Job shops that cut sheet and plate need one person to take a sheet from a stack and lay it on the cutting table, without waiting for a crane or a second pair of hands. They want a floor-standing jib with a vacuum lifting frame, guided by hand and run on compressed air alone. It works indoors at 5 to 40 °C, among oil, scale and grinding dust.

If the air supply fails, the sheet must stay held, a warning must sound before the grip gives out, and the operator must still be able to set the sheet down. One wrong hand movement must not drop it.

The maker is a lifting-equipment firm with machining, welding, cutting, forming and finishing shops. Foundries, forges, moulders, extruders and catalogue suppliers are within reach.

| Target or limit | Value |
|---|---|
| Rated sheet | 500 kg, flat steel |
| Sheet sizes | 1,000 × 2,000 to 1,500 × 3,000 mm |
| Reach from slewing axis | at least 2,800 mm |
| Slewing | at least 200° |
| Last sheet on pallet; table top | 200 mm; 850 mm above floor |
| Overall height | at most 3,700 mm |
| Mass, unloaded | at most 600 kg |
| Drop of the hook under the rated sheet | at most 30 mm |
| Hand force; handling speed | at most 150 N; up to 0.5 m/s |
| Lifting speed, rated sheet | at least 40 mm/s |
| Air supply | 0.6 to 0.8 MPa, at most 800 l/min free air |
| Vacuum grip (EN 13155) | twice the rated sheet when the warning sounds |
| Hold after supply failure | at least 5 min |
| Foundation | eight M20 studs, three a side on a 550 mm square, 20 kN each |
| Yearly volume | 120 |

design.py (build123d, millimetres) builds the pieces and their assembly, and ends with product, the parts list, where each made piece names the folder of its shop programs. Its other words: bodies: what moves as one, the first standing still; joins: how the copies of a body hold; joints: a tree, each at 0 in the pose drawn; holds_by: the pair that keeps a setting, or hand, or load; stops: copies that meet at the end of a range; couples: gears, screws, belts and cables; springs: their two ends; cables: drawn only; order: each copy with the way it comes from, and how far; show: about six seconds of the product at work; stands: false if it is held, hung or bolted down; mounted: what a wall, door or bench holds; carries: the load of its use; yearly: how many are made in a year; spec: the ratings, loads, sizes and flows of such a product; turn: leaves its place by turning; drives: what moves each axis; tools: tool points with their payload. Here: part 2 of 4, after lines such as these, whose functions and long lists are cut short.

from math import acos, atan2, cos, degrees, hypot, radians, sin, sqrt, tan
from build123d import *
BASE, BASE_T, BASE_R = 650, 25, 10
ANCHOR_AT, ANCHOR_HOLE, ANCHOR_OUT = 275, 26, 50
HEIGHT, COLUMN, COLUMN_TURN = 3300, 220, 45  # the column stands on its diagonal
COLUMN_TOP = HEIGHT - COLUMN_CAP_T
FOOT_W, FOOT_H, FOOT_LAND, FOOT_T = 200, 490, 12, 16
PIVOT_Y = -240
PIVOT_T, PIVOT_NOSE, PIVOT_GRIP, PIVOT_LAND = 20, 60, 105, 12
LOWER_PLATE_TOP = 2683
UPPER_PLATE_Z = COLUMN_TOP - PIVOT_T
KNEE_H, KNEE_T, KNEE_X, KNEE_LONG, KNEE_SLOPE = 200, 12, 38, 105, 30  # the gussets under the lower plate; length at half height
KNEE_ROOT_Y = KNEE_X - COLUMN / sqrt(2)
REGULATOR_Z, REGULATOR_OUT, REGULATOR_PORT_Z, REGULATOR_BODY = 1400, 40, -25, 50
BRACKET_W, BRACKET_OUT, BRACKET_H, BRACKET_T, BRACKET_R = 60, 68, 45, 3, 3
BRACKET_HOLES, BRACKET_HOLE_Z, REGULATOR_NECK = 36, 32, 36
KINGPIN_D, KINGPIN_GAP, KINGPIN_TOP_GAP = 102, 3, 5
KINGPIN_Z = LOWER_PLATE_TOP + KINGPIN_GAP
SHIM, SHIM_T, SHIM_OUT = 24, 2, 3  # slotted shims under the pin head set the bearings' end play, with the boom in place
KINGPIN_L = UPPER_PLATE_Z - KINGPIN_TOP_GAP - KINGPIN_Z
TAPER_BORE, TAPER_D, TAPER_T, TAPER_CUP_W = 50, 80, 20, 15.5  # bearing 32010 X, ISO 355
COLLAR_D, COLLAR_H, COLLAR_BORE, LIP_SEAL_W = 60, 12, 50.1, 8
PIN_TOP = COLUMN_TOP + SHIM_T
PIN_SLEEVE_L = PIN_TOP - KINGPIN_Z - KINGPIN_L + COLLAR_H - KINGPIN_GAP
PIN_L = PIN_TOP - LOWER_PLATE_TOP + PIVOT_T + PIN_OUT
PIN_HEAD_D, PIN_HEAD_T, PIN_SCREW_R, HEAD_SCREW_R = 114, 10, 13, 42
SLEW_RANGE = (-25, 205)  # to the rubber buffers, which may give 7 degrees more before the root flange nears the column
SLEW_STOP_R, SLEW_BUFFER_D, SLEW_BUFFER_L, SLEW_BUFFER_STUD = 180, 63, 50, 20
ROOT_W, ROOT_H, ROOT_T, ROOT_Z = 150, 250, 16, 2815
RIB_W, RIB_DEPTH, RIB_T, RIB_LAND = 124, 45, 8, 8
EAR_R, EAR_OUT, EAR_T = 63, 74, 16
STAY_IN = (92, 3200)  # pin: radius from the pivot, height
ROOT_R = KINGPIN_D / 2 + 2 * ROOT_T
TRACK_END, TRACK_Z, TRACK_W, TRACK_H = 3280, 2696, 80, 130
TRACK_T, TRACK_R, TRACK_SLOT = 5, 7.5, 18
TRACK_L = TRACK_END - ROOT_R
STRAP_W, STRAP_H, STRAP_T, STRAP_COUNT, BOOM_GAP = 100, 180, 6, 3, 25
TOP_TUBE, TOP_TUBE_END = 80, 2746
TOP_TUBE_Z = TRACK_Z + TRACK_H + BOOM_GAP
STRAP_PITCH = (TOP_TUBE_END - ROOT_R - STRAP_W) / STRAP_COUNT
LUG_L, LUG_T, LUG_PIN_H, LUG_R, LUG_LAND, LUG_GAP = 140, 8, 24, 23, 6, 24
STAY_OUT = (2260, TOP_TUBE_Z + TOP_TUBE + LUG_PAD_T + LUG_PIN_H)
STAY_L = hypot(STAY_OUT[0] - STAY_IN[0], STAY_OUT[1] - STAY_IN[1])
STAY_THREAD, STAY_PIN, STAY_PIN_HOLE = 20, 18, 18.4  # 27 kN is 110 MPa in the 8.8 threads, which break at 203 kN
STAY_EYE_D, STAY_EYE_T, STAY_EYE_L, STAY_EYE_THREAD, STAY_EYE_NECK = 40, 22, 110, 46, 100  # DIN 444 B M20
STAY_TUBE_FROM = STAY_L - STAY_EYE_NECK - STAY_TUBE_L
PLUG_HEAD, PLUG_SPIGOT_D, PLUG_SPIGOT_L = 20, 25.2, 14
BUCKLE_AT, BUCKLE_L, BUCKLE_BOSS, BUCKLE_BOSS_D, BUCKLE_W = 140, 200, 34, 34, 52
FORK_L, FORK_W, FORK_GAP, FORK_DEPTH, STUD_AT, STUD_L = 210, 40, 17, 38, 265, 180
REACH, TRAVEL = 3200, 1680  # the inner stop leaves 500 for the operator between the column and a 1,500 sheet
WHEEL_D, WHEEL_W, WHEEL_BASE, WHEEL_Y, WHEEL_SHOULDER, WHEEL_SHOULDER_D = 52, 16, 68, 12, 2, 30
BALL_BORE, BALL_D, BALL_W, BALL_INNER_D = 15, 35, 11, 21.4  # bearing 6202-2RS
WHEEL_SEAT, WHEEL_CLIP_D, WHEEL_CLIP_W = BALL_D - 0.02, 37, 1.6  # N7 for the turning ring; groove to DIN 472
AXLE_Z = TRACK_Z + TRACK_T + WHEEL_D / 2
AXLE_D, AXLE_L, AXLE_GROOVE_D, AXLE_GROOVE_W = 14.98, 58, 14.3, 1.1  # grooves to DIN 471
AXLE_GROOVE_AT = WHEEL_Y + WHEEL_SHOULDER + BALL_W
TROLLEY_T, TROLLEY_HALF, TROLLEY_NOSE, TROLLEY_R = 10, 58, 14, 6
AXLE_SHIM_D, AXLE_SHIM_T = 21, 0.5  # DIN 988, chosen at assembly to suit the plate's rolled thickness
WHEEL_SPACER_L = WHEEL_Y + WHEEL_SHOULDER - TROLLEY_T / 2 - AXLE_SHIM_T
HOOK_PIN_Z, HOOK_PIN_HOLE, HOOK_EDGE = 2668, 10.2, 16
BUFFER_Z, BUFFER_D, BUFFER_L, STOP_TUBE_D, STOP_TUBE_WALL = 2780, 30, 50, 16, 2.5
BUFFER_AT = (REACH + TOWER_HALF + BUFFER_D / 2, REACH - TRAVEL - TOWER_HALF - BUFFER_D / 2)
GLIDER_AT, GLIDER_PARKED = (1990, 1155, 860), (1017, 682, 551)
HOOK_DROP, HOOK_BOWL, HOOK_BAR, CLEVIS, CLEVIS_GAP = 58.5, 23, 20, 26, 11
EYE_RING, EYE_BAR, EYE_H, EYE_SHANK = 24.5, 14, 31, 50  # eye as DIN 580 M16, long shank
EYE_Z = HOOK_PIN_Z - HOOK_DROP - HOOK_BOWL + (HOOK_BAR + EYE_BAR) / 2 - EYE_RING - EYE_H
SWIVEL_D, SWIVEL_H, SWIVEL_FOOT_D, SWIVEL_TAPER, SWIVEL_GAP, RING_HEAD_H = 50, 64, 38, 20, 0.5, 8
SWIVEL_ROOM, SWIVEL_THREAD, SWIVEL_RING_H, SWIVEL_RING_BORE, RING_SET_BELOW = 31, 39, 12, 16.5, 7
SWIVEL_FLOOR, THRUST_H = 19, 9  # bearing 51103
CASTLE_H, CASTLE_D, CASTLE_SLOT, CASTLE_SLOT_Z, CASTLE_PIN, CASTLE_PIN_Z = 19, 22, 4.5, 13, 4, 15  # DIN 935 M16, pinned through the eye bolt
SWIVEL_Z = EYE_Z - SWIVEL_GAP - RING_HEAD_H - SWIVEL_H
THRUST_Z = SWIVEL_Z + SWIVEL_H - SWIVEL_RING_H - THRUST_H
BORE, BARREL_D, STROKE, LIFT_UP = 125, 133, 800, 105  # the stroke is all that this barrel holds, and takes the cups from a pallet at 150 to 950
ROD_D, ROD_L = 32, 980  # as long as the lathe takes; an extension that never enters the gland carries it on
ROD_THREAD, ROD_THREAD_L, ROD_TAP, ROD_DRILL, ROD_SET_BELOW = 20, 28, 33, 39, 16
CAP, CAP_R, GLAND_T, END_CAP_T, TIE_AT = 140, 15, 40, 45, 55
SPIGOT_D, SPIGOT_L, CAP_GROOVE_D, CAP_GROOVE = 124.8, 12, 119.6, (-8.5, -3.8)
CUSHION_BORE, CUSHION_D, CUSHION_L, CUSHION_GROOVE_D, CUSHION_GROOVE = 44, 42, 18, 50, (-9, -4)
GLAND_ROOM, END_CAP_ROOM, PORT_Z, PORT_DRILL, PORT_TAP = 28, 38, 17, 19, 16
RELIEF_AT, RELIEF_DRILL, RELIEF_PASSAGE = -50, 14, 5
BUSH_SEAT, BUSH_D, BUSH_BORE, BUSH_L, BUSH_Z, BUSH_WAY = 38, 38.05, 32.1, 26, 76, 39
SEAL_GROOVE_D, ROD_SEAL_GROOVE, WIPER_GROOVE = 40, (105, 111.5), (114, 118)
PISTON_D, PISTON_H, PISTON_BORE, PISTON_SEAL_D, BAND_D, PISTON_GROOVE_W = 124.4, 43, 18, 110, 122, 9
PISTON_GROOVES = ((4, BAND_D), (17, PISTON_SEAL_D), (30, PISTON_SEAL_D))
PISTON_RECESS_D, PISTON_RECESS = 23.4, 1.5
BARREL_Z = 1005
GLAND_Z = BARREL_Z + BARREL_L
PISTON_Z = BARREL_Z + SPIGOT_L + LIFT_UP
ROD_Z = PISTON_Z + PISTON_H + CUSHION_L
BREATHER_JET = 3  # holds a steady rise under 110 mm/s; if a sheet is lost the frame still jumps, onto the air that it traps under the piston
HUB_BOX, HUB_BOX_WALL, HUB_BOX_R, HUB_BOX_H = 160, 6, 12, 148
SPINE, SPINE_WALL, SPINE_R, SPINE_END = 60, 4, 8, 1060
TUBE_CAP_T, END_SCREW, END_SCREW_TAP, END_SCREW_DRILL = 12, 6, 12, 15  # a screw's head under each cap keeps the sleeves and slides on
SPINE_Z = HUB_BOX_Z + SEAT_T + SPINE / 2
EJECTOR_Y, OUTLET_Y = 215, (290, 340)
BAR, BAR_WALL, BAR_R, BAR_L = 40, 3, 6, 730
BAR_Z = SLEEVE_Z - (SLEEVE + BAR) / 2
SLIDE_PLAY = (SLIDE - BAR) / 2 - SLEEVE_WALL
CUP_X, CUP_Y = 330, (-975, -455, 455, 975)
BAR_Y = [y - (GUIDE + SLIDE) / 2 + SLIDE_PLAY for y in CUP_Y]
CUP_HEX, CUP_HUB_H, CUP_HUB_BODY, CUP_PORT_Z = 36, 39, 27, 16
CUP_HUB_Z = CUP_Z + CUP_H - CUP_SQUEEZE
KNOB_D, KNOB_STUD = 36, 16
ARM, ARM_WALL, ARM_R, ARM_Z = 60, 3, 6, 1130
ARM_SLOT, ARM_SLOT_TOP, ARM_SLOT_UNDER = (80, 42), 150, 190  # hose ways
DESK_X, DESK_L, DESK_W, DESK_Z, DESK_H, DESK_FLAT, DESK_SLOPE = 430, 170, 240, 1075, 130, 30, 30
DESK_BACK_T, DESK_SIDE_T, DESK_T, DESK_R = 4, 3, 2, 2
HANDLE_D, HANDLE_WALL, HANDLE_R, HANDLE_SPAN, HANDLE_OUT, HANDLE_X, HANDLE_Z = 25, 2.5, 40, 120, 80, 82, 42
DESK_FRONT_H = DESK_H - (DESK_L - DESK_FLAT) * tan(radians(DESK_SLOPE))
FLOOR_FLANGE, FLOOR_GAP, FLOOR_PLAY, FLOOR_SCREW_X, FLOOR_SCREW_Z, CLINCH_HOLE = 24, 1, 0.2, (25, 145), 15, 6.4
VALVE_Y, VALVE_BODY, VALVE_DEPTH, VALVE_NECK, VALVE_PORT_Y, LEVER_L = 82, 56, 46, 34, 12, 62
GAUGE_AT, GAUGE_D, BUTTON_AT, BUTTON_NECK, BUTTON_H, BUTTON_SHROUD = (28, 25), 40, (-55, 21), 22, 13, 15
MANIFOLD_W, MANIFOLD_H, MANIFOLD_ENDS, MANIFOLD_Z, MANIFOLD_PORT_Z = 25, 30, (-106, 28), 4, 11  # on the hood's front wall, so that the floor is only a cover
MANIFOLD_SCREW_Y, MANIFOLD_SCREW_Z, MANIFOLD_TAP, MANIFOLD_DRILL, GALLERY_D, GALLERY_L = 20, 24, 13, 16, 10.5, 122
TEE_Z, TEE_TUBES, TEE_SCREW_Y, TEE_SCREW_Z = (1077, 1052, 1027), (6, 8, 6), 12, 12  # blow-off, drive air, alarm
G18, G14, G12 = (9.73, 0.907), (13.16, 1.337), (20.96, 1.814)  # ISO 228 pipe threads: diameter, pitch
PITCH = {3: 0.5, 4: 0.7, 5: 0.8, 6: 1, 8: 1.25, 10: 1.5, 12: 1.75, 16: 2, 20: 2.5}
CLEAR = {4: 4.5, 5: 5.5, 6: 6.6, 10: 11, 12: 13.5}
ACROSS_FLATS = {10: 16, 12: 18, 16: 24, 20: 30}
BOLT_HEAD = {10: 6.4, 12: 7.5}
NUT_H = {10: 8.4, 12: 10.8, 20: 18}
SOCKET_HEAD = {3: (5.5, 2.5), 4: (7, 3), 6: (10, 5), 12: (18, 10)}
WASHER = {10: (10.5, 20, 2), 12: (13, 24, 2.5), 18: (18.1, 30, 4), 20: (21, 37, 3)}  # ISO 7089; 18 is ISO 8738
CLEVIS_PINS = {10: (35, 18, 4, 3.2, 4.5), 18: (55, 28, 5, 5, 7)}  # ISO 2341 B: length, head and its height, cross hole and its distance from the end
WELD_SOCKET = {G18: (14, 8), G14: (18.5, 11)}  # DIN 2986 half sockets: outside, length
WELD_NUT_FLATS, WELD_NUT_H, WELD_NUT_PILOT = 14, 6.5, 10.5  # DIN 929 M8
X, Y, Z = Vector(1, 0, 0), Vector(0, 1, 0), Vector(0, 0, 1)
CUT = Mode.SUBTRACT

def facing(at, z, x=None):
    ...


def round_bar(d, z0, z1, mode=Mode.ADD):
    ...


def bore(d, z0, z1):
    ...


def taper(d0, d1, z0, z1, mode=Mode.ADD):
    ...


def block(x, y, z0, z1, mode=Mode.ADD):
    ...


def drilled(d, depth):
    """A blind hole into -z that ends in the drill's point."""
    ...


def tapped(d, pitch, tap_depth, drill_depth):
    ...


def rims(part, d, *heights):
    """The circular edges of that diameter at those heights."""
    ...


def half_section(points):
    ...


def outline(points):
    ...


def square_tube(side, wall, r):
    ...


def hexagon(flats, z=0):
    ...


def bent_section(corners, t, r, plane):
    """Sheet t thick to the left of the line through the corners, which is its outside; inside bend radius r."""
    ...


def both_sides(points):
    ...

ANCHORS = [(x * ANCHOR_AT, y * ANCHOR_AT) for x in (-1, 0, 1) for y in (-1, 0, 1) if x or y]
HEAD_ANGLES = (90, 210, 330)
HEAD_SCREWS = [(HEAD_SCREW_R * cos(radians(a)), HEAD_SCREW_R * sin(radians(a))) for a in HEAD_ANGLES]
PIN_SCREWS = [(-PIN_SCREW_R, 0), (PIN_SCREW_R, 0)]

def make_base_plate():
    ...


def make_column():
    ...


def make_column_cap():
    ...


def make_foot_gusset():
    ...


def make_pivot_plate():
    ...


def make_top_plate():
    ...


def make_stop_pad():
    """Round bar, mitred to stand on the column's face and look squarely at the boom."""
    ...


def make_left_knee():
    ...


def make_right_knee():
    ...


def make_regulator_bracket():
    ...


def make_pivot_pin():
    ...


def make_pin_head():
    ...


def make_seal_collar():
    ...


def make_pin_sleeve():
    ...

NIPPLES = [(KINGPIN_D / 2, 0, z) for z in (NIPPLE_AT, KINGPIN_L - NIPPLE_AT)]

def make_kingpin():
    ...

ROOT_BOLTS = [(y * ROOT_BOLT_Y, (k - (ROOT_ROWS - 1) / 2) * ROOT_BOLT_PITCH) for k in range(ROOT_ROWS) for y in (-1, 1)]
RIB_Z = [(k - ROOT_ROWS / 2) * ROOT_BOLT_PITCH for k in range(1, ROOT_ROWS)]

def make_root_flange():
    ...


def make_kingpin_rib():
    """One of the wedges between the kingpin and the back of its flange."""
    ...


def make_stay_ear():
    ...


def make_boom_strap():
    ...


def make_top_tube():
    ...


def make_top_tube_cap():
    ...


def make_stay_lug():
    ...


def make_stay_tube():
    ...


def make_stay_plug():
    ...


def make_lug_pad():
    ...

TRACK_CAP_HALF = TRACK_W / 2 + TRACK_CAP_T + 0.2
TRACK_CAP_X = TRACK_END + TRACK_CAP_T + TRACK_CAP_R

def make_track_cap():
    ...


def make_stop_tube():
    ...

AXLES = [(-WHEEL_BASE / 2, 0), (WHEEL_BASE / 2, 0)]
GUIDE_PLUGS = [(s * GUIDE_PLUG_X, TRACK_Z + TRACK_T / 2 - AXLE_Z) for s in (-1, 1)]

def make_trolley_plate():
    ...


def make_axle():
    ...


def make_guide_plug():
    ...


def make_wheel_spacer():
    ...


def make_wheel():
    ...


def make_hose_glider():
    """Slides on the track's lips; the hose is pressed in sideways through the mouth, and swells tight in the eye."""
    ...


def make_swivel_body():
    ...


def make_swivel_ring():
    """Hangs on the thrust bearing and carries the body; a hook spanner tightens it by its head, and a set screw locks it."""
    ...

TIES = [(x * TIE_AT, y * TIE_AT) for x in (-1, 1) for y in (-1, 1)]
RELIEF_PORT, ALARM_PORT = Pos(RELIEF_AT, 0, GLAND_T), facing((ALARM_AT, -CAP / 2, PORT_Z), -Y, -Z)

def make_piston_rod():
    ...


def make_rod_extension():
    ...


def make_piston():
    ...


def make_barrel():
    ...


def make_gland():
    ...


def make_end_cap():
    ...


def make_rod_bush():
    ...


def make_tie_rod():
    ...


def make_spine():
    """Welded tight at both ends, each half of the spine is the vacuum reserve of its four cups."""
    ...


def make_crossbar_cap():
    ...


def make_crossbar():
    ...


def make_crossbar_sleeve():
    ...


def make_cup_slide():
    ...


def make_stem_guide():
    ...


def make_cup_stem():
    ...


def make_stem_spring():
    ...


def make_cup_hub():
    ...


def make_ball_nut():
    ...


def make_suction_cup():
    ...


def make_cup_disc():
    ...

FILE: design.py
# ================================================================== arm and control desk
ARM_SLOTS = [(1, ARM_SLOT_TOP - HUB_BOX / 2), (-1, ARM_SLOT_UNDER - HUB_BOX / 2)]
HOOD_SECTION = [(DESK_L, 0), (DESK_L, DESK_FRONT_H), (DESK_FLAT, DESK_H), (DESK_BACK_T, DESK_H)]
PANEL = facing(((DESK_L + DESK_FLAT) / 2, 0, (DESK_FRONT_H + DESK_H) / 2), (sin(radians(DESK_SLOPE)), 0, cos(radians(DESK_SLOPE))), (cos(radians(DESK_SLOPE)), 0, -sin(radians(DESK_SLOPE))))
VALVES = [(0, -VALVE_Y), (0, VALVE_Y)]
GAUGES = [(GAUGE_AT[0], -GAUGE_AT[1]), GAUGE_AT]
PANEL_HOLES = [*[(at, VALVE_NECK + 0.5) for at in VALVES], *[(at, GAUGE_D + 0.5) for at in GAUGES], (BUTTON_AT, BUTTON_NECK + 0.5)]
FLOOR_HALF = DESK_W / 2 - DESK_SIDE_T - FLOOR_PLAY
FLOOR_SECTION = [(-FLOOR_HALF, FLOOR_FLANGE), (-FLOOR_HALF, 0), (FLOOR_HALF, 0), (FLOOR_HALF, FLOOR_FLANGE)]
FLOOR_X = (DESK_BACK_T + FLOOR_GAP, DESK_L - DESK_T - FLOOR_GAP)
MANIFOLD_SCREWS = [facing((DESK_L, s * MANIFOLD_SCREW_Y, MANIFOLD_Z + MANIFOLD_SCREW_Z), X) for s in (-1, 1)]


def make_arm():
    with BuildPart() as arm:
        extrude(square_tube(ARM, ARM_WALL, ARM_R), amount=DESK_X - HUB_BOX / 2)
        for side, z in ARM_SLOTS:
            with BuildSketch(Plane(origin=(0, side * ARM / 2, z), x_dir=Z, z_dir=side * Y)):
                SlotOverall(*ARM_SLOT)
            extrude(amount=-ARM_WALL, mode=CUT)
    return arm.part


def make_desk_back():
    way = ARM - 2 * ARM_WALL
    with BuildPart() as back:
        with BuildSketch():
            Rectangle(DESK_W, DESK_H, align=(Align.CENTER, Align.MIN))
            with Locations((0, ARM_Z - DESK_Z)):
                RectangleRounded(way, way, ARM_R - ARM_WALL, mode=CUT)
        extrude(amount=DESK_BACK_T)
    return back.part


def make_desk_hood():
    with BuildPart() as hood:
        extrude(bent_section(HOOD_SECTION, DESK_T, DESK_R, Plane.XZ), amount=DESK_W / 2, both=True)
        for at, d in PANEL_HOLES:
            with Locations(PANEL * Pos(*at)):
                bore(d, -DESK_T - 1, 1)
        with Locations(*MANIFOLD_SCREWS):
            bore(CLEAR[5], -DESK_T, 0)
    return hood.part


def make_desk_side():
    knee, brow = (DESK_T * tan(radians(a / 2)) for a in (90 - DESK_SLOPE, DESK_SLOPE))
    bends = [(DESK_L - DESK_T, DESK_FRONT_H - knee), (DESK_FLAT - brow, DESK_H - DESK_T)]
    with BuildPart() as side:
        with BuildSketch() as flat:
            add(outline([(DESK_BACK_T, 0), (DESK_L - DESK_T, 0), *bends, (DESK_BACK_T, DESK_H - DESK_T)]))
            fillet([v for v in flat.vertices() if v.X > 2 * DESK_BACK_T and v.Y > 1], DESK_R)
            with Locations(*[(x, FLOOR_SCREW_Z) for x in FLOOR_SCREW_X]):
                Circle(CLEAR[5] / 2, mode=CUT)
        extrude(amount=DESK_SIDE_T)
    return side.part


def make_handle():
    half = HANDLE_SPAN / 2
    with BuildPart() as handle:
        with BuildLine():
            FilletPolyline((-half, 0), (-half, HANDLE_OUT), (half, HANDLE_OUT), (half, 0), radius=HANDLE_R)
        with BuildSketch(Plane(origin=(-half, 0, 0), z_dir=Y)):
            Circle(HANDLE_D / 2)
            Circle(HANDLE_D / 2 - HANDLE_WALL, mode=CUT)
        sweep()
    return handle.part


def make_desk_floor():
    with BuildPart() as floor:
        extrude(bent_section(FLOOR_SECTION, DESK_T, DESK_R, Plane.YZ.offset(FLOOR_X[0])), amount=FLOOR_X[1] - FLOOR_X[0], dir=X)
        with Locations(*[facing((x, 0, FLOOR_SCREW_Z), Y) for x in FLOOR_SCREW_X]):
            bore(CLINCH_HOLE, -DESK_W, DESK_W)
    return floor.part


MANIFOLD_PORTS = [((-MANIFOLD_W / 2, 0, MANIFOLD_PORT_Z), -X), ((-MANIFOLD_W / 2, -VALVE_Y - VALVE_PORT_Y, MANIFOLD_PORT_Z), -X), ((0, MANIFOLD_ENDS[1], MANIFOLD_PORT_Z), Y)]
MANIFOLD_TAPS = [(MANIFOLD_W / 2, s * MANIFOLD_SCREW_Y, MANIFOLD_SCREW_Z) for s in (-1, 1)]


def make_manifold():
    with BuildPart() as manifold:
        with Locations((0, sum(MANIFOLD_ENDS) / 2, 0)):
            block(MANIFOLD_W, MANIFOLD_ENDS[1] - MANIFOLD_ENDS[0], 0, MANIFOLD_H)
        with Locations(*[facing(*port) for port in MANIFOLD_PORTS]):
            tapped(*G14, MANIFOLD_TAP, MANIFOLD_DRILL)
        with Locations(facing(*MANIFOLD_PORTS[2])):
            drilled(GALLERY_D, GALLERY_L)
        with Locations(*[facing(at, X) for at in MANIFOLD_TAPS]):
            tapped(5, PITCH[5], 9.5, 11.5)
    return manifold.part


# ================================================================== standard parts, to catalogue sizes
def hex_head(d, z0, z1):
    """Hexagon of the thread size d, chamfered on both faces."""
    flats = ACROSS_FLATS[d]
    corner, bevel = flats / sqrt(3), flats * 0.062
    extrude(hexagon(flats, z0), amount=z1 - z0)
    revolve(half_section([(0, z0), (flats / 2, z0), (corner + 0.1, z0 + bevel), (corner + 0.1, z1 - bevel), (flats / 2, z1), (0, z1)]), Axis.Z, mode=Mode.INTERSECT)


def shank(d, length):
    tip = min(0.6, 0.12 * d)
    round_bar(d, tip - length, 0)
    taper(d - 2 * tip, d, -length, tip - length)


def make_bolt(d, length):
    with BuildPart() as bolt:
        hex_head(d, 0, BOLT_HEAD[d])
        shank(d, length)
    return bolt.part


def make_nut(d, height=None, insert=False):
    with BuildPart() as nut:
        hex_head(d, 0, height or NUT_H[d])
        if insert:
            taper(0.94 * ACROSS_FLATS[d], 0.8 * ACROSS_FLATS[d], NUT_H[d], NUT_H[d] + 0.3 * d)
        bore(d, 0, 2 * d)
    return nut.part


def make_castle_nut():
    with BuildPart() as nut:
        hex_head(16, 0, CASTLE_SLOT_Z)
        round_bar(CASTLE_D, CASTLE_SLOT_Z, CASTLE_H)
        with PolarLocations(0, 3):
            block(2 * CASTLE_D, CASTLE_SLOT, CASTLE_SLOT_Z, CASTLE_H, CUT)
        bore(16, 0, CASTLE_H)
    return nut.part


def make_cap_screw(d, length):
    head, key = SOCKET_HEAD[d]
    with BuildPart() as screw:
        round_bar(head, 0, d)
        chamfer(rims(screw, head, d), 0.09 * d)
        extrude(hexagon(key, 0.45 * d), amount=d, mode=CUT)
        shank(d, length)
    return screw.part


def make_button_screw():
    with BuildPart() as screw:
        revolve(half_section([(0, 0), (4.75, 0), (4.75, 0.4), (4.3, 1.1), (3.3, 2), (1.9, 2.75), (0, 2.75)]), Axis.Z)
        extrude(hexagon(3, 1.1), amount=2, mode=CUT)
        shank(5, 8)
    return screw.part


def make_set_screw():
    with BuildPart() as screw:
        shank(5, 5)
        extrude(hexagon(2.5), amount=-2.3, mode=CUT)
    return screw.part


def make_ring(inside, outside, height, z=0):
    with BuildPart() as ring:
        round_bar(outside, z, z + height)
        bore(inside, z, z + height)
    return ring.part


def make_slotted_shim():
    with BuildPart() as shim:
        with BuildSketch():
            with Locations((SHIM_OUT, 0)):
                Rectangle(SHIM, SHIM)
            with Locations((-SHIM / 2, 0)):
                SlotCenterToCenter(SHIM, CLEAR[10], mode=CUT)
        extrude(amount=SHIM_T)
    return shim.part


def make_slew_buffer():
    with BuildPart() as buffer:
        round_bar(SLEW_BUFFER_D, 0, SLEW_BUFFER_L)
        fillet(rims(buffer, SLEW_BUFFER_D, SLEW_BUFFER_L), 6)
        shank(10, SLEW_BUFFER_STUD)
    return buffer.part


def make_track():
    """Cold-rolled enclosed track, bought cut to length and drilled for the stop bolts."""
    with BuildPart() as track:
        extrude(bent_section(both_sides([(TRACK_SLOT / 2, 0), (TRACK_W / 2, 0), (TRACK_W / 2, TRACK_H)]), TRACK_T, TRACK_R, Plane.YZ), amount=TRACK_L, dir=-X)
        with Locations(*[facing((ROOT_R - r, 0, BUFFER_Z - TRACK_Z), Y) for r in BUFFER_AT]):
            bore(CLEAR[10], -TRACK_W, TRACK_W)
    return track.part


def make_stud(d, length):
    with BuildPart() as stud:
        shank(d, length)
    return stud.part


def make_clinch_nut():
    with BuildPart() as nut:
        round_bar(8.7, 0, 2)
        round_bar(CLINCH_HOLE, -0.9, 0)
        bore(5, -1, 2)
    return nut.part


def make_weld_nut():
    with BuildPart() as nut:
        extrude(hexagon(WELD_NUT_FLATS), amount=WELD_NUT_H)
        round_bar(WELD_NUT_PILOT - 0.2, -0.5, 0)
        bore(8, -1, WELD_NUT_H)
    return nut.part


def make_circlip(inside, outside, t):
    with BuildPart() as clip:
        round_bar(outside, 0, t)
        bore(inside, 0, t)
        with Locations((outside / 2, 0, 0)):
            block(outside, inside / 6, 0, t, CUT)
    return clip.part


def make_o_ring(inside, cord):
    with BuildPart() as ring:
        Torus((inside + cord) / 2, cord / 2)
    return ring.part


def make_lip_ring(inside, outside, height, flare_in, flare_out):
    """A U-section seal that opens toward +z; the flares are its lips' interference."""
    a, b = inside / 2, outside / 2
    lip = (b - a) / 4
    with BuildPart() as seal:
        revolve(half_section([(a, 0), (b, 0), (b, height / 2), (b + flare_out, height), (b - lip, height), (b - 1.5 * lip, height / 2), (a + 1.5 * lip, height / 2), (a + lip, height), (a - flare_in, height), (a, height / 2)]), Axis.Z)
    return seal.part


TAPER_RACE = [(38.5, TAPER_T - TAPER_CUP_W), (34.5, TAPER_T)]


def make_taper_cup():
    with BuildPart() as cup:
        revolve(half_section([*TAPER_RACE, (TAPER_D / 2, TAPER_T), (TAPER_D / 2, TAPER_T - TAPER_CUP_W)]), Axis.Z)
    return cup.part


def make_taper_cone():
    """Inner ring with its rollers and cage as one envelope."""
    (r0, z0), (r1, z1) = TAPER_RACE
    with BuildPart() as cone:
        revolve(half_section([(TAPER_BORE / 2, 0), (33, 0), (33, z0 - 1), (r0 - 0.03, z0), (r1 + 0.49, z1 - 2), (30, z1 - 2), (30, z1), (TAPER_BORE / 2, z1)]), Axis.Z)
    return cone.part


def make_thrust_race():
    """Shaft washer of the 51103, with balls and cage as one envelope."""
    with BuildPart() as race:
        round_bar(30, 0, 2.7)
        bore(17, 0, 2.7)
        with Locations((0, 0, 4.28)):
            Torus(11.75, 2)
    return race.part


def make_grease_nipple():
    with BuildPart() as nipple:
        round_bar(6, -6, 0)
        extrude(hexagon(7), amount=3)
        round_bar(4.5, 3, 7)
        with Locations((0, 0, 8)):
            Sphere(3.25)
    return nipple.part


def make_turnbuckle():
    with BuildPart() as body:
        for z in (0, BUCKLE_L - BUCKLE_BOSS):
            round_bar(BUCKLE_BOSS_D, z, z + BUCKLE_BOSS)
        with GridLocations(BUCKLE_W - 12, 0, 2, 1):
            block(12, 18, 5, BUCKLE_L - 5)
        bore(STAY_THREAD, 0, BUCKLE_L)
    return body.part


def make_stay_fork():
    with BuildPart() as fork:
        with BuildSketch(Plane.YZ):
            Circle(FORK_W / 2)
            add(outline(both_sides([(FORK_W / 2, 0), (STAY_THREAD / 2 + 2, FORK_DEPTH + 16)])))
        extrude(amount=FORK_W / 2, both=True)
        block(FORK_GAP, 2 * FORK_W, -FORK_W, FORK_DEPTH, CUT)
        round_bar(STAY_THREAD, FORK_DEPTH, FORK_L)
        with Locations(facing((0, 0, 0), X)):
            bore(STAY_PIN_HOLE, -FORK_W, FORK_W)
    return fork.part


def make_stay_eye():
    with BuildPart() as eye:
        round_bar(STAY_THREAD, 0, STAY_EYE_L)
        with Locations(facing((0, 0, 0), X)):
            round_bar(STAY_EYE_D, -STAY_EYE_T / 2, STAY_EYE_T / 2)
            bore(STAY_PIN + 0.05, -STAY_EYE_T, STAY_EYE_T)
    return eye.part


def make_clevis_pin(d):
    length, head, head_h, cross, from_end = CLEVIS_PINS[d]
    with BuildPart() as pin:
        round_bar(head, 0, head_h)
        round_bar(d - 0.05, -length, 0)
        chamfer(rims(pin, head, head_h) + rims(pin, d - 0.05, -length), 1)
        with Locations(facing((0, 0, from_end - length), X)):
            bore(cross, -d, d)
    return pin.part


def make_split_pin(across):
    """ISO 1234, its legs opened behind a clevis pin of that size."""
    d = CLEVIS_PINS[across][3]
    end = across / 2 + 0.4 * d
    with BuildPart() as pin:
        round_bar(0.9 * d, -end - 0.3 * d, end)
        with Locations(facing((0, 0, end + 0.55 * d), Y)):
            Torus(0.65 * d, 0.23 * d)
        with Locations(facing((0, 0, -end), X)):
            round_bar(0.45 * d, -1.8 * d, 1.8 * d)
    return pin.part


def make_spring_pin(d, length):
    with BuildPart() as pin:
        round_bar(d + 0.04, -length / 2, length / 2)
        bore(0.6 * d, -length, length)
    return pin.part


def make_hook():
    tip = radians(-5)
    with BuildPart() as hook:
        with BuildSketch(Plane.XZ):
            Circle(CLEVIS / 2)
            add(outline(both_sides([(HOOK_BAR / 2 + 1, HOOK_BOWL - HOOK_DROP), (CLEVIS / 2, -25), (CLEVIS / 2, 0)])))
        extrude(amount=CLEVIS / 2, both=True)
        with BuildSketch(Plane.YZ):
            with Locations((0, HOOK_BOWL - HOOK_DROP)):
                Circle(HOOK_BAR / 2)
        revolve(axis=Axis((0, 0, -HOOK_DROP), -Y), revolution_arc=270 + degrees(tip))
        with Locations(facing((HOOK_BOWL * cos(tip), 0, HOOK_BOWL * sin(tip) - HOOK_DROP), (-sin(tip), 0, cos(tip)))):
            taper(HOOK_BAR - 1, 8, -1, 12)
        block(2 * CLEVIS, CLEVIS_GAP, -HOOK_EDGE - 2, CLEVIS, CUT)
        with Locations(facing((0, 0, 0), Y)):
            bore(HOOK_PIN_HOLE, -CLEVIS, CLEVIS)
        with Locations(facing(LATCH_AT, X)):
            bore(3, -7, 0)
    return hook.part


LATCH_AT = (CLEVIS / 2, 0, -22)


def make_hook_latch():
    with BuildPart() as latch:
        extrude(bent_section([(0, 4), (0, -6), (5, -24)], 0.8, 2, Plane.XZ), amount=4, both=True)
        with Locations(facing((0, 0, 0), X)):
            bore(3.2, -1, 1)
    return latch.part


def make_eye_bolt():
    with BuildPart() as eye:
        with Locations(facing((0, 0, EYE_H), X)):
            Torus(EYE_RING, EYE_BAR / 2 - 0.02)
        round_bar(35, 0, 4)
        taper(35, 20, 4, 10)
        shank(16, EYE_SHANK)
        with Locations(facing((0, 0, THRUST_Z - CASTLE_PIN_Z - EYE_Z), X)):
            bore(CASTLE_PIN, -16, 16)
    return eye.part


def make_star_knob():
    with BuildPart() as knob:
        with BuildSketch(Plane.XY.offset(8)) as star:
            Circle(KNOB_D / 2)
            with PolarLocations(KNOB_D / 2 + 2, 6):
                Circle(5.5, mode=CUT)
            fillet(star.vertices(), 2)
        extrude(amount=10)
        taper(14, 20, 0, 8)
        shank(8, KNOB_STUD)
    return knob.part


def make_hose_grommet():
    length, width = ARM_SLOT
    with BuildPart() as grommet:
        for grow, z, height in ((0, -ARM_WALL, ARM_WALL), (5, 0, 2), (3, -ARM_WALL - 1.5, 1.5)):
            with BuildSketch(Plane.XY.offset(z)):
                SlotOverall(length + grow, width + grow)
                SlotOverall(length - 3, width - 3, mode=CUT)
            extrude(amount=height)
    return grommet.part


def make_hollow_screw():
    with BuildPart() as screw:
        extrude(hexagon(17), amount=5)
        block(20, 3, 3, 5, CUT)
        shank(10, 18)
        bore(5.5, -18, 5)
    return screw.part


def make_cushion_screw():
    with BuildPart() as screw:
        round_bar(8, -12, 0)
        round_bar(4.5, -24, -12)
        taper(1.5, 4.5, -29, -24)
        block(10, 1.2, -2, 0, CUT)
    return screw.part


def make_breather():
    with BuildPart() as breather:
        round_bar(G12[0], -10, 0)
        extrude(hexagon(24), amount=6)
        taper(20, 16, 6, 9)
        bore(14, -7, 9)
        bore(BREATHER_JET, -10, 0)
    return breather.part


STUD_LENGTH = {G18: 6.5, G14: 8, G12: 12}
SOCKET_L, FUSE_L = 8, 16


def tube_socket(tube, length=SOCKET_L):
    """A push-in port for that tube, standing on z = 0."""
    round_bar(tube + 5, -1, length - 2)
    round_bar(tube + 3, length - 2, length)
    bore(tube + 0.2, 0, length)


def make_fitting(thread, tube, length, lever=False):
    with BuildPart() as fitting:
        round_bar(thread[0], -STUD_LENGTH[thread], 0)
        extrude(hexagon(round(thread[0]) + 4), amount=length / 2)
        if lever:
            with Locations(facing((0, 0, length / 3), Y)):
                round_bar(8, 0, 11)
                block(5, 18, 11, 15)
        with Locations((0, 0, length / 2)):
            tube_socket(tube, length / 2)
        bore(tube - 2, -STUD_LENGTH[thread], length)
    return fitting.part


def make_flow_fuse():
    with BuildPart() as fuse:
        round_bar(G18[0], -STUD_LENGTH[G18], 0)
        extrude(hexagon(14), amount=FUSE_L)
        bore(G18[0], FUSE_L - WELD_SOCKET[G18][1], FUSE_L)
        bore(6, -STUD_LENGTH[G18], FUSE_L)
    return fuse.part


def make_relief_valve():
    with BuildPart() as valve:
        round_bar(G18[0], -STUD_LENGTH[G18], 0)
        extrude(hexagon(14), amount=9)
        round_bar(13, 9, 36)
        round_bar(4, 36, 43)
        with Locations(facing((0, 0, 48), Y)):
            Torus(7, 1)
        bore(RELIEF_PASSAGE, -STUD_LENGTH[G18], 14)
        with Locations(facing((0, 0, 19), Y)):
            bore(4, -7, 7)
    return valve.part


def make_panel_nut(d):
    with BuildPart() as nut:
        with BuildSketch():
            RegularPolygon(d / 2 + 3, 8, major_radius=False, rotation=22.5)
            Circle(d / 2, mode=CUT)
        extrude(amount=5)
    return nut.part


def make_regulator():
    with BuildPart() as unit:
        block(REGULATOR_BODY, REGULATOR_BODY, -REGULATOR_BODY, 0)
        fillet(unit.edges().filter_by(Axis.Z), 6)
        round_bar(REGULATOR_NECK, 0, 12)
        taper(32, 29, 12, 48)
        round_bar(44, -125, -REGULATOR_BODY)
        fillet(rims(unit, 44, -125), 12)
        round_bar(10, -140, -125)
        for way, thread in ((Y, G14), (-Y, G14), (X, G18)):
            with Locations(facing(Z * REGULATOR_PORT_Z + way * (REGULATOR_BODY / 2), way)):
                bore(thread[0], -11, 0)
        with Locations(facing(Z * REGULATOR_PORT_Z, Y)):
            bore(8, -REGULATOR_BODY, REGULATOR_BODY)
    return unit.part


def make_pressure_gauge():
    with BuildPart() as gauge:
        round_bar(G18[0], -STUD_LENGTH[G18], 0)
        block(12, 12, 0, 6)
        round_bar(GAUGE_D, 6, 26)
        bore(GAUGE_D - 4, 24.5, 26)
    return gauge.part


GAUGE_PORTS = [((0, 0, -26), -Z, 4)]
BUTTON_PORTS = [((13, 0, -20), X, 6), ((0, 0, -30), -Z, 6)]
BURST_PORT, ALARM_VALVE_PORT = ((15, 0, 18), X, 8), ((7, 0, 16), X, 6)
EJECTOR_PORTS = [((15, 0, -9), X, 6), ((15, 0, -23), X, 8), ((15, -24, -23), X, 6), ((15, 24, -23), X, 4)]  # blow-off, drive air, whistle, gauge
LIFT_PORTS = [((-14, -VALVE_PORT_Y, -VALVE_DEPTH), -Z, 8), ((12, VALVE_BODY / 2, -34), Y, 8), ((-12, VALVE_BODY / 2, -22), Y, 4)]  # P, A and A's signal
GRIP_PORTS = [((-14, VALVE_PORT_Y, -VALVE_DEPTH), -Z, 8), ((-14, -VALVE_PORT_Y, -VALVE_DEPTH), -Z, 8), ((-12, -VALVE_BODY / 2, -22), -Y, 6)]  # P, A and B
LOAD_PORTS = [*[((-12, VALVE_Y + k * VALVE_PORT_Y - MANIFOLD_ENDS[1], 0), -X, 8) for k in (1, -1, -3)], ((0, 10, 24.5), -Y, 4)]  # to the grip valve's P, from its A, to the ejectors, pilot


def tee_ports(tube):
    return [((16, 0, 0), X, tube), ((8, -18, 0), -Y, tube), ((8, 18, 0), Y, tube)]


def tube_sockets(ports):
    for at, way, tube in ports:
        with Locations(facing(at, way)):
            tube_socket(tube)


def make_vacuum_gauge():
    with BuildPart() as gauge:
        round_bar(GAUGE_D + 6, 0, 4)
        round_bar(GAUGE_D, -26, 0)
        bore(GAUGE_D - 2, 2.5, 4)
        tube_sockets(GAUGE_PORTS)
    return gauge.part


def make_lever_valve(ports):
    with BuildPart() as valve:
        block(VALVE_BODY, VALVE_BODY, -VALVE_DEPTH, -DESK_T)
        fillet(valve.edges().filter_by(Axis.Z), 6)
        round_bar(VALVE_NECK, -DESK_T, 7)
        bore(12.1, -20, 7)
        bore(20.1, -20, -14)
        tube_sockets(ports)
        with Locations((14, 0, -VALVE_DEPTH)):
            taper(8, 12, -8, 0)  # exhaust throttle with silencer
    return valve.part


def make_valve_spindle():
    with BuildPart() as spindle:
        round_bar(20, -19.95, -14.05)
        round_bar(12, -14.05, 8)
        block(8, 8, 8, 16)
        bore(4, 6, 16)
    return spindle.part


def make_valve_lever():
    with BuildPart() as lever:
        with BuildSketch(Plane.XY.offset(8)) as flat:
            Circle(13)
            with Locations((LEVER_L / 2, 0)):
                SlotOverall(LEVER_L, 12)
        extrude(amount=11)
        fillet(lever.edges().group_by(Axis.Z)[-1], 2)
        block(8.1, 8.1, 8, 16.2, CUT)
        bore(CLEAR[4], 8, 19)
    return lever.part


def make_button_valve():
    with BuildPart() as valve:
        block(26, 28, -30, -DESK_T)
        round_bar(BUTTON_NECK, -DESK_T, BUTTON_SHROUD)
        bore(16.1, -12, BUTTON_SHROUD)
        bore(19.1, -12, -6)
        tube_sockets(BUTTON_PORTS)
    return valve.part


def make_button():
    with BuildPart() as button:
        round_bar(16, -9, BUTTON_H)
        fillet(rims(button, 16, BUTTON_H), 2)
        round_bar(19, -9, -6)
    return button.part


def make_banjo_valve(thread, d, height, flats, port):
    """A valve that screws into a port, with its tube at the side."""
    at, _, tube = port
    with BuildPart() as valve:
        round_bar(thread[0], -STUD_LENGTH[thread], 0)
        round_bar(d, 0, height)
        extrude(hexagon(flats, height), amount=flats / 4)
        tube_sockets([port])
        bore(round(thread[0] / 2), -STUD_LENGTH[thread], height - 4)
        with Locations(facing((0, 0, at[2]), X)):
            bore(tube - 2, 0, at[0] + 1)
    return valve.part


def make_load_valve():
    """Screwed into the manifold's end by its inlet; the knob sets the pressure at which it switches."""
    outlet = LOAD_PORTS[0][0][1]
    with BuildPart() as valve:
        with Locations((0, 39, 0)):
            block(24, 70, -11, 19)
        with Locations((0, 18, 0)):
            block(16, 16, 19, 30)
        with Locations(facing((0, 0, 0), Y)):
            round_bar(G14[0], -STUD_LENGTH[G14], 0)
            round_bar(17, 0, 4)
            round_bar(16, 74, 82)
            bore(7, -STUD_LENGTH[G14], outlet + 5)
        tube_sockets(LOAD_PORTS)
        with Locations(facing((0, outlet, 0), -X)):
            bore(6, 0, 13)
    return valve.part


def make_ejector():
    with BuildPart() as ejector:
        block(30, 84, -32, -2)
        round_bar(18, -2, 0)
        round_bar(G14[0], 0, STUD_LENGTH[G14])
        with Locations(facing((0, 42, -17), Y)):
            round_bar(22, 0, 34)  # silencer
        with Locations(facing((-15, -24, -17), -X)):
            round_bar(12, 0, 18)  # whistle
        tube_sockets(EJECTOR_PORTS)
        bore(8, -17, STUD_LENGTH[G14])
        with Locations(facing((0, 0, -17), Y)):
            bore(8, -4, 76)
    return ejector.part


def make_tee(tube):
    with BuildPart() as tee:
        with Locations((8, 0, 0)):
            block(16, 36, -8, 8)
        with Locations((2, 0, 0)):
            block(4, 36, 8, TEE_SCREW_Z + 4)
        tube_sockets(tee_ports(tube))
        with Locations(facing((8, 0, 0), Y)):
            bore(tube - 2.5, -18, 18)
        with Locations(facing((8, 0, 0), X)):
            bore(tube - 2.5, 0, 8)
        with Locations(*[facing((0, s * TEE_SCREW_Y, TEE_SCREW_Z), X) for s in (-1, 1)]):
            bore(CLEAR[4], 0, 4)
    return tee.part


# ================================================================== places
def cross_hole(d, head_at):
    length, *_, from_end = CLEVIS_PINS[d]
    return facing((0, 0, head_at + from_end - length), X, Y)


SIDES = (-1, 1)
FLIP = Rot(180, 0, 0)
PIVOT = Pos(0, PIVOT_Y, 0)
HANG = Pos(-REACH, PIVOT_Y, 0)  # the hanging line, at floor level
BRACKET = Rot(0, 0, 180 + COLUMN_TURN) * Pos(COLUMN / 2, 0, REGULATOR_Z)
REGULATOR = BRACKET * Pos(REGULATOR_OUT, 0, 0)
AIR_IN, AIR_OUT, AIR_GAUGE = (REGULATOR * facing(Z * REGULATOR_PORT_Z + way * (REGULATOR_BODY / 2), way, side) for way, side in ((Y, Z), (-Y, Z), (X, Z)))
KINGPIN_ENDS = [PIVOT * Pos(0, 0, KINGPIN_Z - KINGPIN_GAP), PIVOT * Pos(0, 0, KINGPIN_Z + KINGPIN_L + KINGPIN_GAP) * FLIP]
SLEW_STOPS = [PIVOT * Rot(0, 0, end) * facing((-SLEW_STOP_R, -s * (TOP_TUBE / 2 + SLEW_BUFFER_L), TOP_TUBE_Z + TOP_TUBE / 2), s * Y, -X) for end, s in zip(SLEW_RANGE, SIDES)]
STAY = PIVOT * facing((-STAY_IN[0], 0, STAY_IN[1]), (STAY_IN[0] - STAY_OUT[0], 0, STAY_OUT[1] - STAY_IN[1]), Y)
STAY_TUBE_ENDS = [STAY * Pos(0, 0, STAY_TUBE_FROM), STAY * Pos(0, 0, STAY_L - STAY_EYE_NECK) * FLIP]
STAY_PINS = [(PIVOT * facing((-r, 0, z), -Y, Z), half) for (r, z), half in ((STAY_IN, FORK_W / 2), (STAY_OUT, LUG_GAP / 2 + LUG_T))]
BUFFERS = [(PIVOT * facing((-r, 0, BUFFER_Z), -Y), half) for r, half in zip(BUFFER_AT, (TRACK_CAP_HALF, TRACK_W / 2))]
ROOT_JOINTS = [PIVOT * facing((-ROOT_R, y, ROOT_Z + z), -X, Z) for y, z in ROOT_BOLTS]
WHEELS = [HANG * facing((x, 0, AXLE_Z), s * Y, -Z) for x, _ in AXLES for s in SIDES]
HOOK_PIN = HANG * facing((0, 0, HOOK_PIN_Z), -Y, X)
GLAND, END_CAP = HANG * Pos(0, 0, GLAND_Z), HANG * Pos(0, 0, BARREL_Z) * Rot(0, 180, 0)
PISTON = HANG * Pos(0, 0, PISTON_Z)
CAP_PORT = facing((0, -CAP / 2, PORT_Z), -Y, -Z)
TIE_ENDS = [HANG * Pos(x, y, z) * turn for z, turn in ((BARREL_Z - END_CAP_T, FLIP), (GLAND_Z + GLAND_T, Rot(0, 0, 0))) for x, y in TIES]
SPINES = [HANG * facing((0, s * HUB_BOX / 2, SPINE_Z), s * Y, -s * X) for s in SIDES]
SPINE_CAPS = [at * Pos(0, 0, SPINE_END - HUB_BOX / 2) for at in SPINES]

BAR_CAPS = [HANG * facing((s * BAR_L / 2, y, BAR_Z), s * X, s * Y) for y in BAR_Y for s in SIDES]
CUP_AT = [(s * CUP_X, y) for y in CUP_Y for s in SIDES]
CUPS = [HANG * Pos(x, y, 0) * Rot(0, 0, 90 if x > 0 else -90) for x, y in CUP_AT]
CUP_PORT = facing((0, CUP_HEX / 2, CUP_HUB_Z + CUP_PORT_Z), Y)
SLIDES = [HANG * facing((s * CUP_X, y - SLIDE_PLAY, BAR_Z - SLIDE_PLAY), X, -Y) * Rot(0, 0, -90) for y in BAR_Y for s in SIDES]
OUTLETS = [[HANG * facing((x * (SPINE / 2 + WELD_SOCKET[G18][1]), s * y, SPINE_Z), x * X, x * Y) for s in SIDES for x in SIDES] for y in OUTLET_Y]
FUSES = [[at * Pos(0, 0, FUSE_L) for at in row] for row in OUTLETS]  # their mouths
EJECTORS = [HANG * Pos(0, s * EJECTOR_Y, SPINE_Z - SPINE / 2 - WELD_SOCKET[G14][1]) for s in SIDES]
TEES = [HANG * Pos(HUB_BOX / 2, 0, z) for z in TEE_Z]
DESK = HANG * Pos(DESK_X, 0, DESK_Z)
LIFT_VALVE, GRIP_VALVE = (DESK * PANEL * Pos(*at) for at in VALVES)
BUTTON = DESK * PANEL * Pos(*BUTTON_AT)
GAUGE_PLACES = [DESK * PANEL * Pos(*at) for at in GAUGES]
MANIFOLD = DESK * Pos(DESK_L - DESK_T - MANIFOLD_W / 2, 0, MANIFOLD_Z)
MANIFOLD_IN, MANIFOLD_LIFT = (MANIFOLD * facing(*port) for port in MANIFOLD_PORTS[:2])
LOAD_VALVE = MANIFOLD * Pos(MANIFOLD_PORTS[2][0])
FLOOR_SCREWS = [DESK * facing((x, s * DESK_W / 2, FLOOR_SCREW_Z), s * Y) for s in SIDES for x in FLOOR_SCREW_X]
FITTING_L, CHECK_L, SHUT_OFF_L, CUP_VALVE_L = 20, 40, 56, 40

if __name__ == "__main__":
    root_flange, washer_12, lock_nut_10, end_screw = make_root_flange(), make_ring(*WASHER[12]), make_nut(10, insert=True), make_cap_screw(END_SCREW, 10)
    foot_gusset, rib, lug, strap = make_foot_gusset(), make_kingpin_rib(), make_stay_lug(), make_boom_strap()
    anchor, anchor_nut, washer_20, bolt_10, root_bolt, root_nut = make_stud(20, ANCHOR_OUT), make_nut(20), make_ring(*WASHER[20]), make_bolt(10, 25), make_bolt(12, 50), make_nut(12)
    shim, cup_ring, cone, nipple = make_slotted_shim(), make_taper_cup(), make_taper_cone(), make_grease_nipple()
    wheel, axle, wheel_spacer, glider = make_wheel(), make_axle(), make_wheel_spacer(), make_hose_glider()
    tie_rod, tie_nut, cap_screw_12, cap_screw_4 = make_tie_rod(), make_nut(12), make_cap_screw(12, 25), make_cap_screw(4, 10)
    spine, crossbar, sleeve, slide, guide = make_spine(), make_crossbar(), make_crossbar_sleeve(), make_cup_slide(), make_stem_guide()
    stem, spring, hub, ball_nut, cup, disc = make_cup_stem(), make_stem_spring(), make_cup_hub(), make_ball_nut(), make_suction_cup(), make_cup_disc()
    knob, bar_cap, hollow_screw, fuse = make_star_knob(), make_crossbar_cap(), make_hollow_screw(), make_flow_fuse()
    fitting, cup_valve, button_screw, clinch_nut = make_fitting(G18, 8, FITTING_L), make_fitting(G18, 8, CUP_VALVE_L, True), make_button_screw(), make_clinch_nut()
    assembly = Compound(children=[
        # column
        make_base_plate(),  # Base plate-1
        Pos(0, 0, BASE_T) * Rot(0, 0, COLUMN_TURN) * make_column(),  # Column-1
        Pos(0, 0, COLUMN_TOP) * Rot(0, 0, COLUMN_TURN) * make_column_cap(),  # Column cap-1
        *[Rot(0, 0, COLUMN_TURN + 90 * k) * facing((COLUMN / 2, FOOT_T / 2, BASE_T), -Y, X) * foot_gusset for k in range(4)],  # Foot gusset
        PIVOT * Pos(0, 0, LOWER_PLATE_TOP - PIVOT_T) * make_pivot_plate(),  # Pivot plate-1
        PIVOT * Pos(0, 0, UPPER_PLATE_Z) * make_top_plate(),  # Top plate-1
        *[at * make_stop_pad() for at in SLEW_STOPS],  # Stop pad
        *[at * make_slew_buffer() for at in SLEW_STOPS],  # Slew buffer
        Pos(-KNEE_X, KNEE_ROOT_Y, LOWER_PLATE_TOP - PIVOT_T - KNEE_H / 2) * make_left_knee(),  # Left knee-1
        Pos(KNEE_X, KNEE_ROOT_Y, LOWER_PLATE_TOP - PIVOT_T - KNEE_H / 2) * make_right_knee(),  # Right knee-1
        *[Pos(x, y, BASE_T) * washer_20 for x, y in ANCHORS],  # Anchor washer
        *[Pos(x, y, 0) * FLIP * anchor for x, y in ANCHORS],  # Anchor stud
        *[Pos(x, y, BASE_T + WASHER[20][2]) * anchor_nut for x, y in ANCHORS],  # Anchor nut
        BRACKET * make_regulator_bracket(),  # Regulator bracket-1
        *[BRACKET * facing((BRACKET_T, s * BRACKET_HOLES / 2, BRACKET_HOLE_Z), X) * make_cap_screw(6, 12) for s in SIDES],  # Bracket screw
        REGULATOR * make_regulator(),  # Filter regulator-1
        REGULATOR * Pos(0, 0, BRACKET_T) * make_panel_nut(REGULATOR_NECK),  # Regulator nut-1
        AIR_GAUGE * make_pressure_gauge(),  # Pressure gauge-1
        AIR_IN * make_fitting(G14, 10, SHUT_OFF_L, True),  # Shut-off valve-1
        AIR_OUT * make_fitting(G14, 10, FITTING_L),  # Supply fitting-1
        # slew joint
        PIVOT * Pos(0, 0, PIN_TOP - PIN_L) * make_pivot_pin(),  # Pivot pin-1
        PIVOT * Pos(0, 0, PIN_TOP) * make_pin_head(),  # Pin head-1
        *[PIVOT * Pos(x, y, PIN_TOP + PIN_HEAD_T) * bolt_10 for x, y in PIN_SCREWS + HEAD_SCREWS],  # Pin head screw
        *[PIVOT * Rot(0, 0, a) * Pos(HEAD_SCREW_R, 0, COLUMN_TOP) * shim for a in HEAD_ANGLES],  # Slew shim
        KINGPIN_ENDS[0] * make_seal_collar(),  # Seal collar-1
        PIVOT * Pos(0, 0, PIN_TOP - PIN_SLEEVE_L) * make_pin_sleeve(),  # Pin sleeve-1
        *[end * Pos(0, 0, COLLAR_H) * cone for end in KINGPIN_ENDS],  # Slew bearing cone
        *[end * Pos(0, 0, COLLAR_H) * cup_ring for end in KINGPIN_ENDS],  # Slew bearing cup
        *[end * Pos(0, 0, KINGPIN_GAP) * make_lip_ring(COLLAR_D, TAPER_D, LIP_SEAL_W, 0.4, 0) for end in KINGPIN_ENDS],  # Slew seal
        PIVOT * Pos(0, 0, KINGPIN_Z) * make_kingpin(),  # Kingpin-1
        *[PIVOT * Pos(0, 0, KINGPIN_Z) * facing(at, X) * nipple for at in NIPPLES],  # Grease nipple
        *[PIVOT * facing((-KINGPIN_D / 2 - k * ROOT_T, 0, ROOT_Z), -X, -Y) * root_flange for k in range(2)],  # Root flange
        *[PIVOT * facing((0, 0, ROOT_Z + z - s * RIB_T / 2), s * Z, s * Y) * rib for z in RIB_Z for s in SIDES],  # Kingpin rib
        PIVOT * facing((-KINGPIN_D / 2, -EAR_T / 2, STAY_IN[1]), Y, -X) * make_stay_ear(),  # Stay ear-1
        # boom and stay
        PIVOT * Pos(-ROOT_R, 0, TRACK_Z) * make_track(),  # Track-1
        *[PIVOT * facing((-ROOT_R - STRAP_W / 2 - k * STRAP_PITCH, s * TRACK_W / 2, TOP_TUBE_Z + TOP_TUBE - STRAP_H / 2), s * Y, X) * strap for s in SIDES for k in range(1, STRAP_COUNT + 1)],  # Boom strap
        PIVOT * facing((-ROOT_R, 0, TOP_TUBE_Z + TOP_TUBE / 2), -X, -Y) * make_top_tube(),  # Top tube-1
        PIVOT * facing((-TOP_TUBE_END, 0, TOP_TUBE_Z + TOP_TUBE / 2), -X, -Y) * make_top_tube_cap(),  # Top tube cap-1
        PIVOT * Pos(-STAY_OUT[0], 0, TOP_TUBE_Z + TOP_TUBE) * make_lug_pad(),  # Lug pad-1
        *[PIVOT * facing((-STAY_OUT[0], s * LUG_GAP / 2, STAY_OUT[1]), s * Y, -s * X) * lug for s in SIDES],  # Stay lug
        *[at * turn * washer_12 for turn in (Pos(0, 0, 0), Pos(0, 0, -2 * ROOT_T) * FLIP) for at in ROOT_JOINTS],  # Root washer
        *[at * Pos(0, 0, WASHER[12][2]) * root_bolt for at in ROOT_JOINTS],  # Root bolt
        *[at * Pos(0, 0, -2 * ROOT_T - WASHER[12][2]) * FLIP * root_nut for at in ROOT_JOINTS],  # Root nut
        STAY * make_stay_fork(),  # Stay fork-1
        STAY * Pos(0, 0, BUCKLE_AT) * make_turnbuckle(),  # Turnbuckle-1
        STAY * Pos(0, 0, STUD_AT) * FLIP * make_stud(STAY_THREAD, STUD_L),  # Stay stud-1
        *[at * make_nut(STAY_THREAD, STAY_THREAD / 2) for at in (STAY * Pos(0, 0, BUCKLE_AT + BUCKLE_L), *[end * Pos(0, 0, -PLUG_HEAD) * FLIP for end in STAY_TUBE_ENDS])],  # Stay jam nut
        STAY * Pos(0, 0, BUCKLE_AT - NUT_H[STAY_THREAD]) * make_nut(STAY_THREAD),  # Left-hand nut-1
        *[end * make_stay_plug() for end in STAY_TUBE_ENDS],  # Stay plug
        STAY * Pos(0, 0, STAY_TUBE_FROM) * make_stay_tube(),  # Stay tube-1
        STAY * Pos(0, 0, STAY_L) * FLIP * make_stay_eye(),  # Stay eye-1
        *[at * Pos(0, 0, half) * make_clevis_pin(STAY_PIN) for at, half in STAY_PINS],  # Stay pin
        *[at * Pos(0, 0, -half) * FLIP * make_ring(*WASHER[STAY_PIN]) for at, half in STAY_PINS],  # Stay washer
        *[at * cross_hole(STAY_PIN, half) * make_split_pin(STAY_PIN) for at, half in STAY_PINS],  # Stay split pin
        PIVOT * Pos(-TRACK_CAP_X, 0, TRACK_Z) * make_track_cap(),  # Track cap-1
        *[at * make_stop_tube() for at, _ in BUFFERS],  # Stop tube
        *[at * make_ring(STOP_TUBE_D - 0.5, BUFFER_D, BUFFER_L, -BUFFER_L / 2) for at, _ in BUFFERS],  # Trolley buffer
        *[at * Pos(0, 0, half) * make_bolt(10, 100) for at, half in BUFFERS],  # Stop bolt
        *[at * Pos(0, 0, -half) * FLIP * lock_nut_10 for at, half in BUFFERS],  # Stop nut
        *[PIVOT * Pos(-r, 0, TRACK_Z) * glider for r in GLIDER_AT],  # Hose glider
        # trolley, hook and swivel
        HANG * facing((0, TROLLEY_T / 2, AXLE_Z), -Y, X) * make_trolley_plate(),  # Trolley plate-1
        *[HANG * facing((x, s * TROLLEY_T / 2, AXLE_Z + z), s * Y) * make_guide_plug() for s in SIDES for x, z in GUIDE_PLUGS],  # Guide plug
        *[at * axle for at in WHEELS[::2]],  # Axle
        *[at * Pos(0, 0, TROLLEY_T / 2) * wheel_spacer for at in WHEELS],  # Wheel spacer
        *[at * Pos(0, 0, TROLLEY_T / 2 + WHEEL_SPACER_L) * make_ring(BALL_BORE + 0.1, AXLE_SHIM_D, AXLE_SHIM_T) for at in WHEELS],  # Axle shim
        *[at * Pos(0, 0, WHEEL_Y) * wheel for at in WHEELS],  # Wheel
        *[at * Pos(0, 0, WHEEL_Y + WHEEL_SHOULDER) * make_ring(BALL_BORE, BALL_INNER_D, BALL_W) for at in WHEELS],  # Wheel bearing inner
        *[at * Pos(0, 0, WHEEL_Y + WHEEL_SHOULDER) * make_ring(BALL_INNER_D + 0.1, BALL_D, BALL_W) for at in WHEELS],  # Wheel bearing outer
        *[at * Pos(0, 0, AXLE_GROOVE_AT) * make_circlip(30.5, WHEEL_CLIP_D, 1.5) for at in WHEELS],  # Wheel circlip
        *[at * Pos(0, 0, AXLE_GROOVE_AT) * make_circlip(AXLE_GROOVE_D, 18.7, 1) for at in WHEELS],  # Axle circlip
        HANG * Pos(0, 0, HOOK_PIN_Z) * make_hook(),  # Hook-1
        HANG * Pos(0, 0, HOOK_PIN_Z) * Pos(LATCH_AT) * make_hook_latch(),  # Hook latch-1
        HANG * Pos(0.8, 0, HOOK_PIN_Z) * facing(LATCH_AT, X) * make_cap_screw(3, 6),  # Latch screw-1
        HOOK_PIN * Pos(0, 0, CLEVIS / 2) * make_clevis_pin(10),  # Hook pin-1
        HOOK_PIN * Pos(0, 0, -CLEVIS / 2) * FLIP * make_ring(*WASHER[10]),  # Hook washer-1
        HOOK_PIN * cross_hole(10, CLEVIS / 2) * make_split_pin(10),  # Hook split pin-1
        HANG * Pos(0, 0, EYE_Z) * make_eye_bolt(),  # Eye bolt-1
        HANG * Pos(0, 0, THRUST_Z) * FLIP * make_castle_nut(),  # Eye nut-1
        HANG * facing((0, 0, THRUST_Z - CASTLE_PIN_Z), X) * make_spring_pin(CASTLE_PIN, 24),  # Eye nut pin-1
        HANG * Pos(0, 0, THRUST_Z) * make_thrust_race(),  # Swivel bearing race-1
        HANG * Pos(0, 0, THRUST_Z + THRUST_H) * make_ring(18, 30, 2.7, -2.7),  # Swivel bearing washer-1
        HANG * Pos(0, 0, SWIVEL_Z + SWIVEL_H) * make_swivel_ring(),  # Swivel ring-1
        HANG * Pos(0, 0, SWIVEL_Z) * make_swivel_body(),  # Swivel body-1
        *[HANG * facing((0, d / 2, z), Y) * Pos(0, 0, 5) * make_set_screw() for d, z in ((ROD_THREAD, ROD_Z + ROD_L - ROD_SET_BELOW), (ROD_THREAD, SWIVEL_Z - ROD_SET_BELOW), (SWIVEL_THREAD, SWIVEL_Z + SWIVEL_H - RING_SET_BELOW))],  # Swivel set screw
        # lift cylinder
        HANG * Pos(0, 0, ROD_Z) * make_piston_rod(),  # Piston rod-1
        HANG * Pos(0, 0, ROD_Z + ROD_L) * make_rod_extension(),  # Rod extension-1
        PISTON * make_piston(),  # Piston-1
        HANG * Pos(0, 0, ROD_Z - PISTON_RECESS / 2) * make_o_ring(19, 2),  # Piston O-ring-1
        *[PISTON * at * make_lip_ring(PISTON_SEAL_D, BORE - 0.4, PISTON_GROOVE_W - 0.5, 0, 1.1) for at in (Pos(0, 0, PISTON_GROOVES[1][0] + PISTON_GROOVE_W) * FLIP, Pos(0, 0, PISTON_GROOVES[2][0]))],  # Piston seal
        PISTON * Pos(0, 0, PISTON_GROOVES[0][0] + 0.1) * make_circlip(BAND_D, BORE - 0.1, PISTON_GROOVE_W - 0.2),  # Wear band-1
        PISTON * Pos(0, 0, -CUSHION_L) * FLIP * washer_12,  # Piston washer-1
        PISTON * Pos(0, 0, -CUSHION_L - WASHER[12][2]) * FLIP * make_cap_screw(12, 90),  # Piston screw-1
        HANG * Pos(0, 0, BARREL_Z) * make_barrel(),  # Barrel-1
        GLAND * make_gland(),  # Gland-1
        END_CAP * make_end_cap(),  # End cap-1
        GLAND * Pos(0, 0, BUSH_Z) * make_rod_bush(),  # Rod bush-1
        GLAND * Pos(0, 0, ROD_SEAL_GROOVE[1]) * FLIP * make_lip_ring(ROD_D + 0.2, SEAL_GROOVE_D, 6, 0.6, 0),  # Rod seal-1
        GLAND * Pos(0, 0, WIPER_GROOVE[0]) * make_lip_ring(ROD_D + 0.2, SEAL_GROOVE_D, 4, 0.5, 0),  # Rod wiper-1
        *[at * Pos(0, 0, sum(CAP_GROOVE) / 2) * make_o_ring(119, 3.5) for at in (GLAND, END_CAP)],  # Cap O-ring
        *[at * Pos(0, 0, CUSHION_GROOVE[1]) * FLIP * make_lip_ring(CUSHION_D + 0.2, CUSHION_GROOVE_D, 5, 0.5, 0) for at in (GLAND, END_CAP)],  # Cushion seal
        *[at * facing((CAP / 2, 0, PORT_Z), X) * make_cushion_screw() for at in (GLAND, END_CAP)],  # Cushion screw
        GLAND * CAP_PORT * make_banjo_valve(G12, 32, 28, 24, BURST_PORT),  # Hose-burst valve-1
        GLAND * ALARM_PORT * make_banjo_valve(G18, 16, 24, 12, ALARM_VALVE_PORT),  # Alarm valve-1
        GLAND * RELIEF_PORT * make_relief_valve(),  # Relief valve-1
